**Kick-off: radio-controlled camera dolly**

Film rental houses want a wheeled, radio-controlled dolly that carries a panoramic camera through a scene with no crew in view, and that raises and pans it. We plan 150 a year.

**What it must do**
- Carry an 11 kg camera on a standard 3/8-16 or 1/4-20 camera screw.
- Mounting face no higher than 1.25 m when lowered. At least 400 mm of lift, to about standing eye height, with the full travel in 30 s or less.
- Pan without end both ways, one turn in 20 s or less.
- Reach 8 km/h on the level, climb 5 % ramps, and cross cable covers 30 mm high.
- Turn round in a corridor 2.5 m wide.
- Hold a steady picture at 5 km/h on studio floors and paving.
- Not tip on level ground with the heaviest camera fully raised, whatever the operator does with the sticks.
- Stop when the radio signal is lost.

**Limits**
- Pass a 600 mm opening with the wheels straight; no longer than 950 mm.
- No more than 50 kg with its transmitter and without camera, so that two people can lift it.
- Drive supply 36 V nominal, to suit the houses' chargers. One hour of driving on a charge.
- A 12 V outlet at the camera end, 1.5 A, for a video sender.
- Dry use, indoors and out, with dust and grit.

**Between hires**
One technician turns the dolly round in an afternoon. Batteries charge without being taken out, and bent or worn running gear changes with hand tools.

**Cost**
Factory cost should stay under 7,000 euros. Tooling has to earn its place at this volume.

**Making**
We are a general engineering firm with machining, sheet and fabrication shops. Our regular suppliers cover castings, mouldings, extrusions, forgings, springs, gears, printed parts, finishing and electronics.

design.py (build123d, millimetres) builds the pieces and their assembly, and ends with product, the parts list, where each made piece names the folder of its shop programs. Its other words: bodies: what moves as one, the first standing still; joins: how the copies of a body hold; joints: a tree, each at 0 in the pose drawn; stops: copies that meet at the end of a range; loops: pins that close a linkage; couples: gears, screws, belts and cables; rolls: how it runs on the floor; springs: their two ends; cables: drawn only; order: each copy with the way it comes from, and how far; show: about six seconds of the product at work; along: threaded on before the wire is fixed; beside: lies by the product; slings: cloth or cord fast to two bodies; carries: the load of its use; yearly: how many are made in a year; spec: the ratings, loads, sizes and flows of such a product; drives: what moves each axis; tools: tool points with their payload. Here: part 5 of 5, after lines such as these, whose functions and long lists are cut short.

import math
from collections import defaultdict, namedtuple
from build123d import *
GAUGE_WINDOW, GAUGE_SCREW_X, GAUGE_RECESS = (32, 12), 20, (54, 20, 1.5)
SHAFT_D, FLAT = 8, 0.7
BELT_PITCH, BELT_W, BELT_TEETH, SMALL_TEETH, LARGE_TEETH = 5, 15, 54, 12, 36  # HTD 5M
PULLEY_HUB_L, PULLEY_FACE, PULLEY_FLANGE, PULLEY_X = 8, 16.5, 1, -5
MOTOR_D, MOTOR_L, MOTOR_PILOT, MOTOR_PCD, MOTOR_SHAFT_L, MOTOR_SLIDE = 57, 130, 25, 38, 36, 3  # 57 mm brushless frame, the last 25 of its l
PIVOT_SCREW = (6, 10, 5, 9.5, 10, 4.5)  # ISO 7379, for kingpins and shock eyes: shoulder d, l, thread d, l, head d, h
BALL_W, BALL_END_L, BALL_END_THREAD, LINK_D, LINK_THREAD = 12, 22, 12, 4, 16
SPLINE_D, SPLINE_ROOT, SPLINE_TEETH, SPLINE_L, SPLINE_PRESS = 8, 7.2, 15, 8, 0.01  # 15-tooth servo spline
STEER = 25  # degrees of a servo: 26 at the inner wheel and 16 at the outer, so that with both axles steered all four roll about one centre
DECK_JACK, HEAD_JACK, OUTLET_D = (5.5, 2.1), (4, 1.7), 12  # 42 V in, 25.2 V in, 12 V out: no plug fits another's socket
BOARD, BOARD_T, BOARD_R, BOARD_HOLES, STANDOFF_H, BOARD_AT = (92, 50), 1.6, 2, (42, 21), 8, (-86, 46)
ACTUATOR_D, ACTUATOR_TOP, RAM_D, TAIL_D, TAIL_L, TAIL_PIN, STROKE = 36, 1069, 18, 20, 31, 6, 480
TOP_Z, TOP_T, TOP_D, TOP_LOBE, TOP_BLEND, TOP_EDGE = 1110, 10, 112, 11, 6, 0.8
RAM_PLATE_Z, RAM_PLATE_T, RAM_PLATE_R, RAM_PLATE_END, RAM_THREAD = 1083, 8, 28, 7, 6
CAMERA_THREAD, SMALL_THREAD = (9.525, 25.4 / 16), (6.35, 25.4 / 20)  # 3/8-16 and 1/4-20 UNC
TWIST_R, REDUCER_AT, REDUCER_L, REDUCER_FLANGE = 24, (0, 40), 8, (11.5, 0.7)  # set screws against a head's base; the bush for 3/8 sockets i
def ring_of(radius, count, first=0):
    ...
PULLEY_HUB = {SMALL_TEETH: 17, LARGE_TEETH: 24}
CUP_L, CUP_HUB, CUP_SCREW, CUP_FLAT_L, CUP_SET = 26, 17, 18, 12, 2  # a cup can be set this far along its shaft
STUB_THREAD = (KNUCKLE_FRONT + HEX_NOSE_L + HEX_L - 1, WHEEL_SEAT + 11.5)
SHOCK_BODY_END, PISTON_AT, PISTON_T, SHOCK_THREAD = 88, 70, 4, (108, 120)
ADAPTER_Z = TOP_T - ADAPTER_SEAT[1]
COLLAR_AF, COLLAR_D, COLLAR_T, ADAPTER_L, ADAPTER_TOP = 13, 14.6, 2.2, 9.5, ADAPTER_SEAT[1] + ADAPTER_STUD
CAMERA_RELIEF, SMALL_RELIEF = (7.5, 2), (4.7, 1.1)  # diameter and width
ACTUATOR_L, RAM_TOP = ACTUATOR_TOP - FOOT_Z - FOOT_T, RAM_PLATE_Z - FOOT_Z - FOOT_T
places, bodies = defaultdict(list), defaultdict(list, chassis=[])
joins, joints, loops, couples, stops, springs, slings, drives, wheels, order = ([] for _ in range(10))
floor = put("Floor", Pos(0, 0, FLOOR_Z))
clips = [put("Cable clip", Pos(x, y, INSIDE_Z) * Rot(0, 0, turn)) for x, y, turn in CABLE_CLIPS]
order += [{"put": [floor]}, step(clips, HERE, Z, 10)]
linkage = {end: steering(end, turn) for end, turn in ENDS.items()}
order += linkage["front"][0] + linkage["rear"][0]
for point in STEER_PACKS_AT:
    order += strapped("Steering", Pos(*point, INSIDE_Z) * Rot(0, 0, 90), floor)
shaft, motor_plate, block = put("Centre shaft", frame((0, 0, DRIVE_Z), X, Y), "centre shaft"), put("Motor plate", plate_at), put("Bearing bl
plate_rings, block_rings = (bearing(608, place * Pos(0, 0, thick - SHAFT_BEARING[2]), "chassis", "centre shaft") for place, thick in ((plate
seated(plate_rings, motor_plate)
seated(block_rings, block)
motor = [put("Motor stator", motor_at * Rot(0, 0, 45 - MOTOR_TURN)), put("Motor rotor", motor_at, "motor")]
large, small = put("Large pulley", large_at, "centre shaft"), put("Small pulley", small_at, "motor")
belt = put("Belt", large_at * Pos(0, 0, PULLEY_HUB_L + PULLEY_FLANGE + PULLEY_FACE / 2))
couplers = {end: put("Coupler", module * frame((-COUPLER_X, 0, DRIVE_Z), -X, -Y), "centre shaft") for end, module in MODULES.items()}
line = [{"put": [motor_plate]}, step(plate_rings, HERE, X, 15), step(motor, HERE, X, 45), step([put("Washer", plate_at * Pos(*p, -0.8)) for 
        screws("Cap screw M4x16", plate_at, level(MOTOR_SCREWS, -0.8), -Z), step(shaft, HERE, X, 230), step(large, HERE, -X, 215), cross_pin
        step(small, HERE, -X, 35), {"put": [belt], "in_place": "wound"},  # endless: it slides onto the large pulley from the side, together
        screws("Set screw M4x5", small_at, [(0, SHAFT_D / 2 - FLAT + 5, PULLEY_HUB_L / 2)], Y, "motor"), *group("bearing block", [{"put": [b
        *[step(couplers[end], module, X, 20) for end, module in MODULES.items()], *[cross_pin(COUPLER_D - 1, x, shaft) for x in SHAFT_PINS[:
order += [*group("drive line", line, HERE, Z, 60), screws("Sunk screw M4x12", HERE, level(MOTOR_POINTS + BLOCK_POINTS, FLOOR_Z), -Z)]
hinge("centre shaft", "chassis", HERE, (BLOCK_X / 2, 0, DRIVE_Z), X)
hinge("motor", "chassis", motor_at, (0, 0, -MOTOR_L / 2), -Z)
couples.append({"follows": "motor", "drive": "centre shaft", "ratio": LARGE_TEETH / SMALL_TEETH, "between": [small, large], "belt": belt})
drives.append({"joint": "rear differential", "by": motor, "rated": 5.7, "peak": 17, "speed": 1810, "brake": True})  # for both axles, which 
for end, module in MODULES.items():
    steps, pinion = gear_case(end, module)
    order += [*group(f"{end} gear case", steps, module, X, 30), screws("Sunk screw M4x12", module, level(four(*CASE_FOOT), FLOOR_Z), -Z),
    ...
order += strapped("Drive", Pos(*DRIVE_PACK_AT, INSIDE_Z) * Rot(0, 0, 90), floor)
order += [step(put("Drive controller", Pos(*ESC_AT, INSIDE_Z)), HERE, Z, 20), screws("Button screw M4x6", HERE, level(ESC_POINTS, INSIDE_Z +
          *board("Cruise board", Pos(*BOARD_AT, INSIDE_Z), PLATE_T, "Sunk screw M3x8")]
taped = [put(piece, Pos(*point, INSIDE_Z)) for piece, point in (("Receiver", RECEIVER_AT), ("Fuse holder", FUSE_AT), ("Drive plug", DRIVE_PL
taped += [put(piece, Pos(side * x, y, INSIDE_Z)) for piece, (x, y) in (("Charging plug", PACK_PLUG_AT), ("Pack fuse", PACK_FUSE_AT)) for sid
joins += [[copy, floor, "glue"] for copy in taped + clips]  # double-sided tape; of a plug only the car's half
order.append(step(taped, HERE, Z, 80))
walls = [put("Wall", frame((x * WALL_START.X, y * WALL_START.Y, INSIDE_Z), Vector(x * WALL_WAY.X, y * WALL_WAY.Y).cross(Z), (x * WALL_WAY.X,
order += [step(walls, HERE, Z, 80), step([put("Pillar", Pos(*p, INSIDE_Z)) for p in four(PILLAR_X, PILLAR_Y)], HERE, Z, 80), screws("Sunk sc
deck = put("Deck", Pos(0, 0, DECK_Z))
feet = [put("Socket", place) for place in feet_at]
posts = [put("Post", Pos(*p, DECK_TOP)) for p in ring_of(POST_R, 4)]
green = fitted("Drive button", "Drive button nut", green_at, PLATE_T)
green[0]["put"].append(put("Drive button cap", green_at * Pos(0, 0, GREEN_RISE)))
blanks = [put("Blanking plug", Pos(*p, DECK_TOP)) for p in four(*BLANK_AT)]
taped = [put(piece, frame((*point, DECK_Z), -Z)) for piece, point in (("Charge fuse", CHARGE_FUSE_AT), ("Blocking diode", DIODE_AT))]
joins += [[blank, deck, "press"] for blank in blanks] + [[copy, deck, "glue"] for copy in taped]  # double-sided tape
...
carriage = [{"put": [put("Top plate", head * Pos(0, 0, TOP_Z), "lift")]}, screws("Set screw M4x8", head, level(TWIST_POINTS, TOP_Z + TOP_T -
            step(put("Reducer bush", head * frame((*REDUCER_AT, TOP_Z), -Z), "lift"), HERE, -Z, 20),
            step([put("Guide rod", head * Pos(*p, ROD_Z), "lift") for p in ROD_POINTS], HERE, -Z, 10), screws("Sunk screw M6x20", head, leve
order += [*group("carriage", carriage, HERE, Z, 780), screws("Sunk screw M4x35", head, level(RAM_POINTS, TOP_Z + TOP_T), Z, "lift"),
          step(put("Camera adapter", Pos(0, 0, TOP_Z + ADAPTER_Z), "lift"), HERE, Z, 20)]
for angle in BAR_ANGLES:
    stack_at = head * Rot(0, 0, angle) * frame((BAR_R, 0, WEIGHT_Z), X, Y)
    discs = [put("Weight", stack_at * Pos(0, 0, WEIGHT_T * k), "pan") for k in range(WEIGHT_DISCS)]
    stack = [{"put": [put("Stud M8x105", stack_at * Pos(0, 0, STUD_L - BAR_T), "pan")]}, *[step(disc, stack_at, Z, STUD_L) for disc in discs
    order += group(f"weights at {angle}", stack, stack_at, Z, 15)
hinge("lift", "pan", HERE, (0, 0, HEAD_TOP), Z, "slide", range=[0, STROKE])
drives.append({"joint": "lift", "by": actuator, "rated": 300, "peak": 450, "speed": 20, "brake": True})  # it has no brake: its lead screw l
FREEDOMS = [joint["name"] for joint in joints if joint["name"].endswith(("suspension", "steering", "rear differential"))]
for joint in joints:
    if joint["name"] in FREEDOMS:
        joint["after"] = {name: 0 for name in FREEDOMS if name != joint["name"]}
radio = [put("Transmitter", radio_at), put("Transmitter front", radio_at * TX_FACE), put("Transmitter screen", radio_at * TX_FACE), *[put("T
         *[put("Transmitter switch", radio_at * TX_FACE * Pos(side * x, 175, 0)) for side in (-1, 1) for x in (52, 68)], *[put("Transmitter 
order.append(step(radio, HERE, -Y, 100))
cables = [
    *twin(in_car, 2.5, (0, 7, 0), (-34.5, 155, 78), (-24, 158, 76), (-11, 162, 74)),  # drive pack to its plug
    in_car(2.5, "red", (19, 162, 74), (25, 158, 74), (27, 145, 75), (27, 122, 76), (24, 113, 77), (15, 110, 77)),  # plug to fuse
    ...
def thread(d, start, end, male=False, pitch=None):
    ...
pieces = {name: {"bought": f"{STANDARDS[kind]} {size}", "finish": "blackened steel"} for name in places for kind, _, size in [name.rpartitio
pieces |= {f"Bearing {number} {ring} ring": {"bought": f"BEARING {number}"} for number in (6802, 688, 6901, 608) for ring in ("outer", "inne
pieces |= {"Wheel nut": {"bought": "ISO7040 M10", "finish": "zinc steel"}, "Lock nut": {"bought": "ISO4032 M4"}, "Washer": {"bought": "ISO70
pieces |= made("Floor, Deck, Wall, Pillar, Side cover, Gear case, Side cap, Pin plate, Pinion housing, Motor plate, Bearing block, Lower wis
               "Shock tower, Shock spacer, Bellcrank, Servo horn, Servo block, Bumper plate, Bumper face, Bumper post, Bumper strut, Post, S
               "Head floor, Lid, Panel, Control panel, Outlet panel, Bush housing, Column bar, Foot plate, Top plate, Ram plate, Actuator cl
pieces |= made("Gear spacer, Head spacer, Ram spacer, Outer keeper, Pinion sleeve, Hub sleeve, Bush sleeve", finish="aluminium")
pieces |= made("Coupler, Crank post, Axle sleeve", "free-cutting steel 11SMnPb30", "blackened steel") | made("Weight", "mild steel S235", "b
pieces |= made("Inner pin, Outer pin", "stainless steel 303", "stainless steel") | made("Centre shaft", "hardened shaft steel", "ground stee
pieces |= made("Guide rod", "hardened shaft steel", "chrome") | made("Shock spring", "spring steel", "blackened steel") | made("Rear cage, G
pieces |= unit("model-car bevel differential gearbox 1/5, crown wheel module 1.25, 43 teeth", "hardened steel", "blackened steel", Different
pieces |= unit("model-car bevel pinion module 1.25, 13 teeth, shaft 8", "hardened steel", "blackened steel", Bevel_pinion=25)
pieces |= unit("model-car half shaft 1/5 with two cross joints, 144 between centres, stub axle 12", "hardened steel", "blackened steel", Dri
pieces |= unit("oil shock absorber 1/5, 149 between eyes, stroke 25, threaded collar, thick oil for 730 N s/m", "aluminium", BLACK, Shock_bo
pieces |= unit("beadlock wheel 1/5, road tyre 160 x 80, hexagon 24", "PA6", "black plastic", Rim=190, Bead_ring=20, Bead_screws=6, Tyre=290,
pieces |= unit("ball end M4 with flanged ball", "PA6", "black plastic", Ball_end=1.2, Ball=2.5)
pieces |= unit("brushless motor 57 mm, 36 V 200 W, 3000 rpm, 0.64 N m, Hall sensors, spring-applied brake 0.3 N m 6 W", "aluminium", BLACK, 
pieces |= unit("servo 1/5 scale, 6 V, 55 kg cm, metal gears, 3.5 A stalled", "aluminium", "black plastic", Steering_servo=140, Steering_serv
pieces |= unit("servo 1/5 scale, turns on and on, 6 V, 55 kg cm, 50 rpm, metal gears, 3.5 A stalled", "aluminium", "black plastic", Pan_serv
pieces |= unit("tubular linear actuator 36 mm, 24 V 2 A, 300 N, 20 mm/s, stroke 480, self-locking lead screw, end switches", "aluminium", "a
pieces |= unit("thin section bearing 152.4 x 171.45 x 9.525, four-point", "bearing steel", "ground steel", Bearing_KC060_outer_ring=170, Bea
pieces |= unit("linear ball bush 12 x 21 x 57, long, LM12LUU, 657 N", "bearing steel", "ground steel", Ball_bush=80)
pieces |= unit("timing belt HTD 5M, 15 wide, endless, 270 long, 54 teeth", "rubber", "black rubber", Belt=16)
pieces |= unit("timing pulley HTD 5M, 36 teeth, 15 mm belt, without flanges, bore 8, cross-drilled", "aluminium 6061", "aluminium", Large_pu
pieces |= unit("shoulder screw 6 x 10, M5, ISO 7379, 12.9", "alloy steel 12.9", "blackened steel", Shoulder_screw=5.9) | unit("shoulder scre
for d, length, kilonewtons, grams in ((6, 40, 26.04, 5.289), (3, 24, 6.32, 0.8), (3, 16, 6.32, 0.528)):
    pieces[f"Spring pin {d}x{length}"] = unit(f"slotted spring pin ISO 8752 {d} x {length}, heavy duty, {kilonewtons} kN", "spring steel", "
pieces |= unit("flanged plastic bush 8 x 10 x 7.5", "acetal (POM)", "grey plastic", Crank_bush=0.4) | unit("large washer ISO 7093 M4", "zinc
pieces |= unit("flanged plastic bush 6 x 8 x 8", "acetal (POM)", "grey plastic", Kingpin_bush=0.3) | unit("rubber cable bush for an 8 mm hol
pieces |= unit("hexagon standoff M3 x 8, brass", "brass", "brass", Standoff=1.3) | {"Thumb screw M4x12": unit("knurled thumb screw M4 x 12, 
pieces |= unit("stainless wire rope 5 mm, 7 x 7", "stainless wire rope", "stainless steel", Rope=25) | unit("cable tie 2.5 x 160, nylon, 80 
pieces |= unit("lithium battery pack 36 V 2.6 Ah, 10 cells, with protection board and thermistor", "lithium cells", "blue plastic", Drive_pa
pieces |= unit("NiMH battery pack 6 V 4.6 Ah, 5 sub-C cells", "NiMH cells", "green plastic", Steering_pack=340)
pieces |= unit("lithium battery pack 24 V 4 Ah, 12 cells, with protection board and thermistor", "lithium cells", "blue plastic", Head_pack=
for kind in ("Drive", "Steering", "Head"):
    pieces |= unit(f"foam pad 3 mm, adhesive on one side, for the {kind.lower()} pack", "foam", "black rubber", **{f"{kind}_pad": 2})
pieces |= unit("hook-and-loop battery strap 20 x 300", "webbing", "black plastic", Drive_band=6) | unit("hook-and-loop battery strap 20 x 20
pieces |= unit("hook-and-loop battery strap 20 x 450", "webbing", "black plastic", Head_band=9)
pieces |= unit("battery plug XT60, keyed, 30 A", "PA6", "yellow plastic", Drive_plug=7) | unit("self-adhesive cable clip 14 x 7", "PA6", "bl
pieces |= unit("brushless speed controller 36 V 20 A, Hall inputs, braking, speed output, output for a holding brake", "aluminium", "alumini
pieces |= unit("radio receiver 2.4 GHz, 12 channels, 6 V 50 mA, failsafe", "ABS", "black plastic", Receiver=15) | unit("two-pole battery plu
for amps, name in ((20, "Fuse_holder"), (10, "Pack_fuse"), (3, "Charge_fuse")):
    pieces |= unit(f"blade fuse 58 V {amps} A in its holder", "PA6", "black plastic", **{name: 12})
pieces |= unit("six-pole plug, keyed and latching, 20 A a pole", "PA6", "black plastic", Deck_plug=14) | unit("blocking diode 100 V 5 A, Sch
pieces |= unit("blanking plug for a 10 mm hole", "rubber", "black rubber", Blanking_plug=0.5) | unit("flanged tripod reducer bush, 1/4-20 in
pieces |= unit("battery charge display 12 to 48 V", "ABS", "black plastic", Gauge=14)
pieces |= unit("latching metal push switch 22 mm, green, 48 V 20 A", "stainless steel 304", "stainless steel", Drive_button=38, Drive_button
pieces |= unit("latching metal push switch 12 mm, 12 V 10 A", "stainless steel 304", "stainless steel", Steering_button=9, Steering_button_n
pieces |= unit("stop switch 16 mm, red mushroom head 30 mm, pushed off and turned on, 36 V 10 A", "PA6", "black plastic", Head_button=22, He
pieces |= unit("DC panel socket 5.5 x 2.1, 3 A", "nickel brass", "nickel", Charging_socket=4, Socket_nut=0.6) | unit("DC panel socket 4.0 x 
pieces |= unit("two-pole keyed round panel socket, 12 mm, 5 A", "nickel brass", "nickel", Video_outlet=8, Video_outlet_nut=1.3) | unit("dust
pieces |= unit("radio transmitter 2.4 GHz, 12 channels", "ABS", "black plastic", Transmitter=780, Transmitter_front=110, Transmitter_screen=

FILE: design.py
for name, more in {"Tyre": {"material": "rubber", "finish": "black rubber"}, "Tyre foam": {"material": "foam", "finish": "grey plastic"}, "Bead ring": {"finish": "#c4161c plastic"}, "Bead screws": {"material": "steel", "finish": "blackened steel"},
                   "Ball": {"material": "steel", "finish": "zinc steel"}, "Belt": {"flexible": True}, "Drive band": {"flexible": True}, "Steering band": {"flexible": True}, "Head band": {"flexible": True}, "Cable tie": {"flexible": True},
                   "Rope bar": {"set": True}, "Cap screw M6x20": {"finish": "zinc steel"}, "Stud M8x105": {"finish": "zinc steel"}, "Drive button cap": {"finish": "green plastic"}, "Head button": {"finish": "#c4161c plastic"},
                   "Transmitter front": {"finish": "#77797c plastic"}, "Transmitter screen": {"finish": "#25282b plastic"}, "Transmitter stick": {"finish": "aluminium"}, "Transmitter switch": {"finish": "chrome"}}.items():
    pieces[name] |= more
for name, threads in {
    **{name: [thread(5, (0, 0, 0), (0, 0, -PIVOT_SCREW[3]), True)] for name in ("Shoulder screw", "Bright shoulder screw")}, "Thumb screw M4x12": [thread(4, (0, 0, 0), (0, 0, -12), True)],
    "Shock rod": [thread(5, (0, 0, -SHOCK_THREAD[0]), (0, 0, -SHOCK_THREAD[1]), True)], "Shock foot": [thread(5, (0, 0, -SHOCK_THREAD[0]), (0, 0, -SHOCK_THREAD[1]))],
    "Stub axle": [thread(10, (0, 0, -STUB_THREAD[0]), (0, 0, -STUB_THREAD[1]), True)], "Drive cup": [thread(4, (0, SHAFT_D / 2 - FLAT, -CUP_SCREW), (0, CUP_HUB / 2, -CUP_SCREW))],
    "Small pulley": [thread(4, (0, SHAFT_D / 2, PULLEY_HUB_L / 2), (0, PULLEY_HUB[SMALL_TEETH] / 2, PULLEY_HUB_L / 2))],
    "Motor stator": [thread(4, (x, y, 0), (x, y, -10)) for x, y in ring_of(MOTOR_PCD / 2, 4, 45)], "Ball end": [thread(4, (BALL_END_L, 0, 0), (BALL_END_L - BALL_END_THREAD + 0.5, 0, 0))],
    "Steering servo output": [thread(4, (0, 0, SPLINE_L), (0, 0, SPLINE_L - 10))], "Pan servo output": [thread(4, (0, 0, SPLINE_L), (0, 0, SPLINE_L - 10))], "Actuator ram": [thread(RAM_THREAD, (0, 0, RAM_TOP), (0, 0, RAM_TOP - 16))],
    "Standoff": [thread(3, (0, 0, 0), (0, 0, STANDOFF_H))], "Gauge": [thread(3, (x, 0, 0), (x, 0, -8)) for x in (-GAUGE_SCREW_X, GAUGE_SCREW_X)],
    **{name: [thread(d, (0, 0, 0), (0, 0, -14), True, 1)] for name, d in (("Drive button", 22), ("Steering button", 12), ("Head button", 16))},
    **{name: [thread(d, (0, 0, 0), (0, 0, high), pitch=1)] for name, d, high in (("Drive button nut", 22, 3), ("Steering button nut", 12, 2.5), ("Head button nut", 16, 3), ("Socket nut", 8, 2), ("Head socket nut", 8, 2), ("Video outlet nut", OUTLET_D, 2.5))},
    **{name: [thread(8, (0, 0, 0), (0, 0, -11), True, 1)] for name in ("Charging socket", "Head socket")}, "Video outlet": [thread(OUTLET_D, (0, 0, 0), (0, 0, -9), True, 1)],
    "Top plate": [thread(CAMERA_THREAD[0], (*point, 0), (*point, high), pitch=CAMERA_THREAD[1]) for point, high in (((0, 0), ADAPTER_Z), (REDUCER_AT, TOP_T))],
    "Camera adapter": [thread(CAMERA_THREAD[0], (0, 0, -ADAPTER_L), (0, 0, -CAMERA_RELIEF[1]), True, CAMERA_THREAD[1]), thread(SMALL_THREAD[0], (0, 0, COLLAR_T + SMALL_RELIEF[1]), (0, 0, ADAPTER_TOP), True, SMALL_THREAD[1])],
    "Reducer bush": [thread(d, (0, 0, 0), (0, 0, -REDUCER_L), male, pitch) for (d, pitch), male in ((CAMERA_THREAD, True), (SMALL_THREAD, False))],
}.items():
    pieces[name]["threads"] = threads


def scene(seconds, drive, steer, lift, pan, sway=0):
    return {"move": dict.fromkeys(FREEDOMS, 0) | {"rear differential": drive, "front steering": steer, "rear steering": -steer, "lift": lift, "pan": pan, "sway.tilt": sway}, "seconds": seconds}


product = {
    "name": "Radio-controlled camera dolly", "yearly": 150, "pieces": pieces, "bodies": dict(bodies), "joins": joins, "joints": joints, "loops": loops, "couples": couples, "stops": stops, "springs": springs, "slings": slings,
    "cables": cables, "order": order, "drives": drives, "beside": radio,
    "rolls": {"along": [1, 0, 0], "wheels": wheels, "driven_by": "rear left wheel"},  # all four are driven
    "tools": [{"on": "Top plate-1", "at": [0, 0, TOP_Z + TOP_T], "payload_kg": 11}],
    "carries": [{"on": ["Top plate-1"], "newtons": 108}],
    "show": [scene(2, 360, 0, STROKE / 2, 0), scene(1.2, 360, STEER, STROKE, 180), scene(1.2, 360, -STEER, STROKE, 360), scene(0.8, 360, 0, STROKE / 2, 360, 2), scene(1.8, 0, 0, 0, 360)],
    "spec": {"grams": 41480, "volts": 36, "size": [None, None, TOP_Z + TOP_T], "mates": [["Camera adapter-1", "1/4-20"], ["Reducer bush-1", "3/8-16"]]},
}
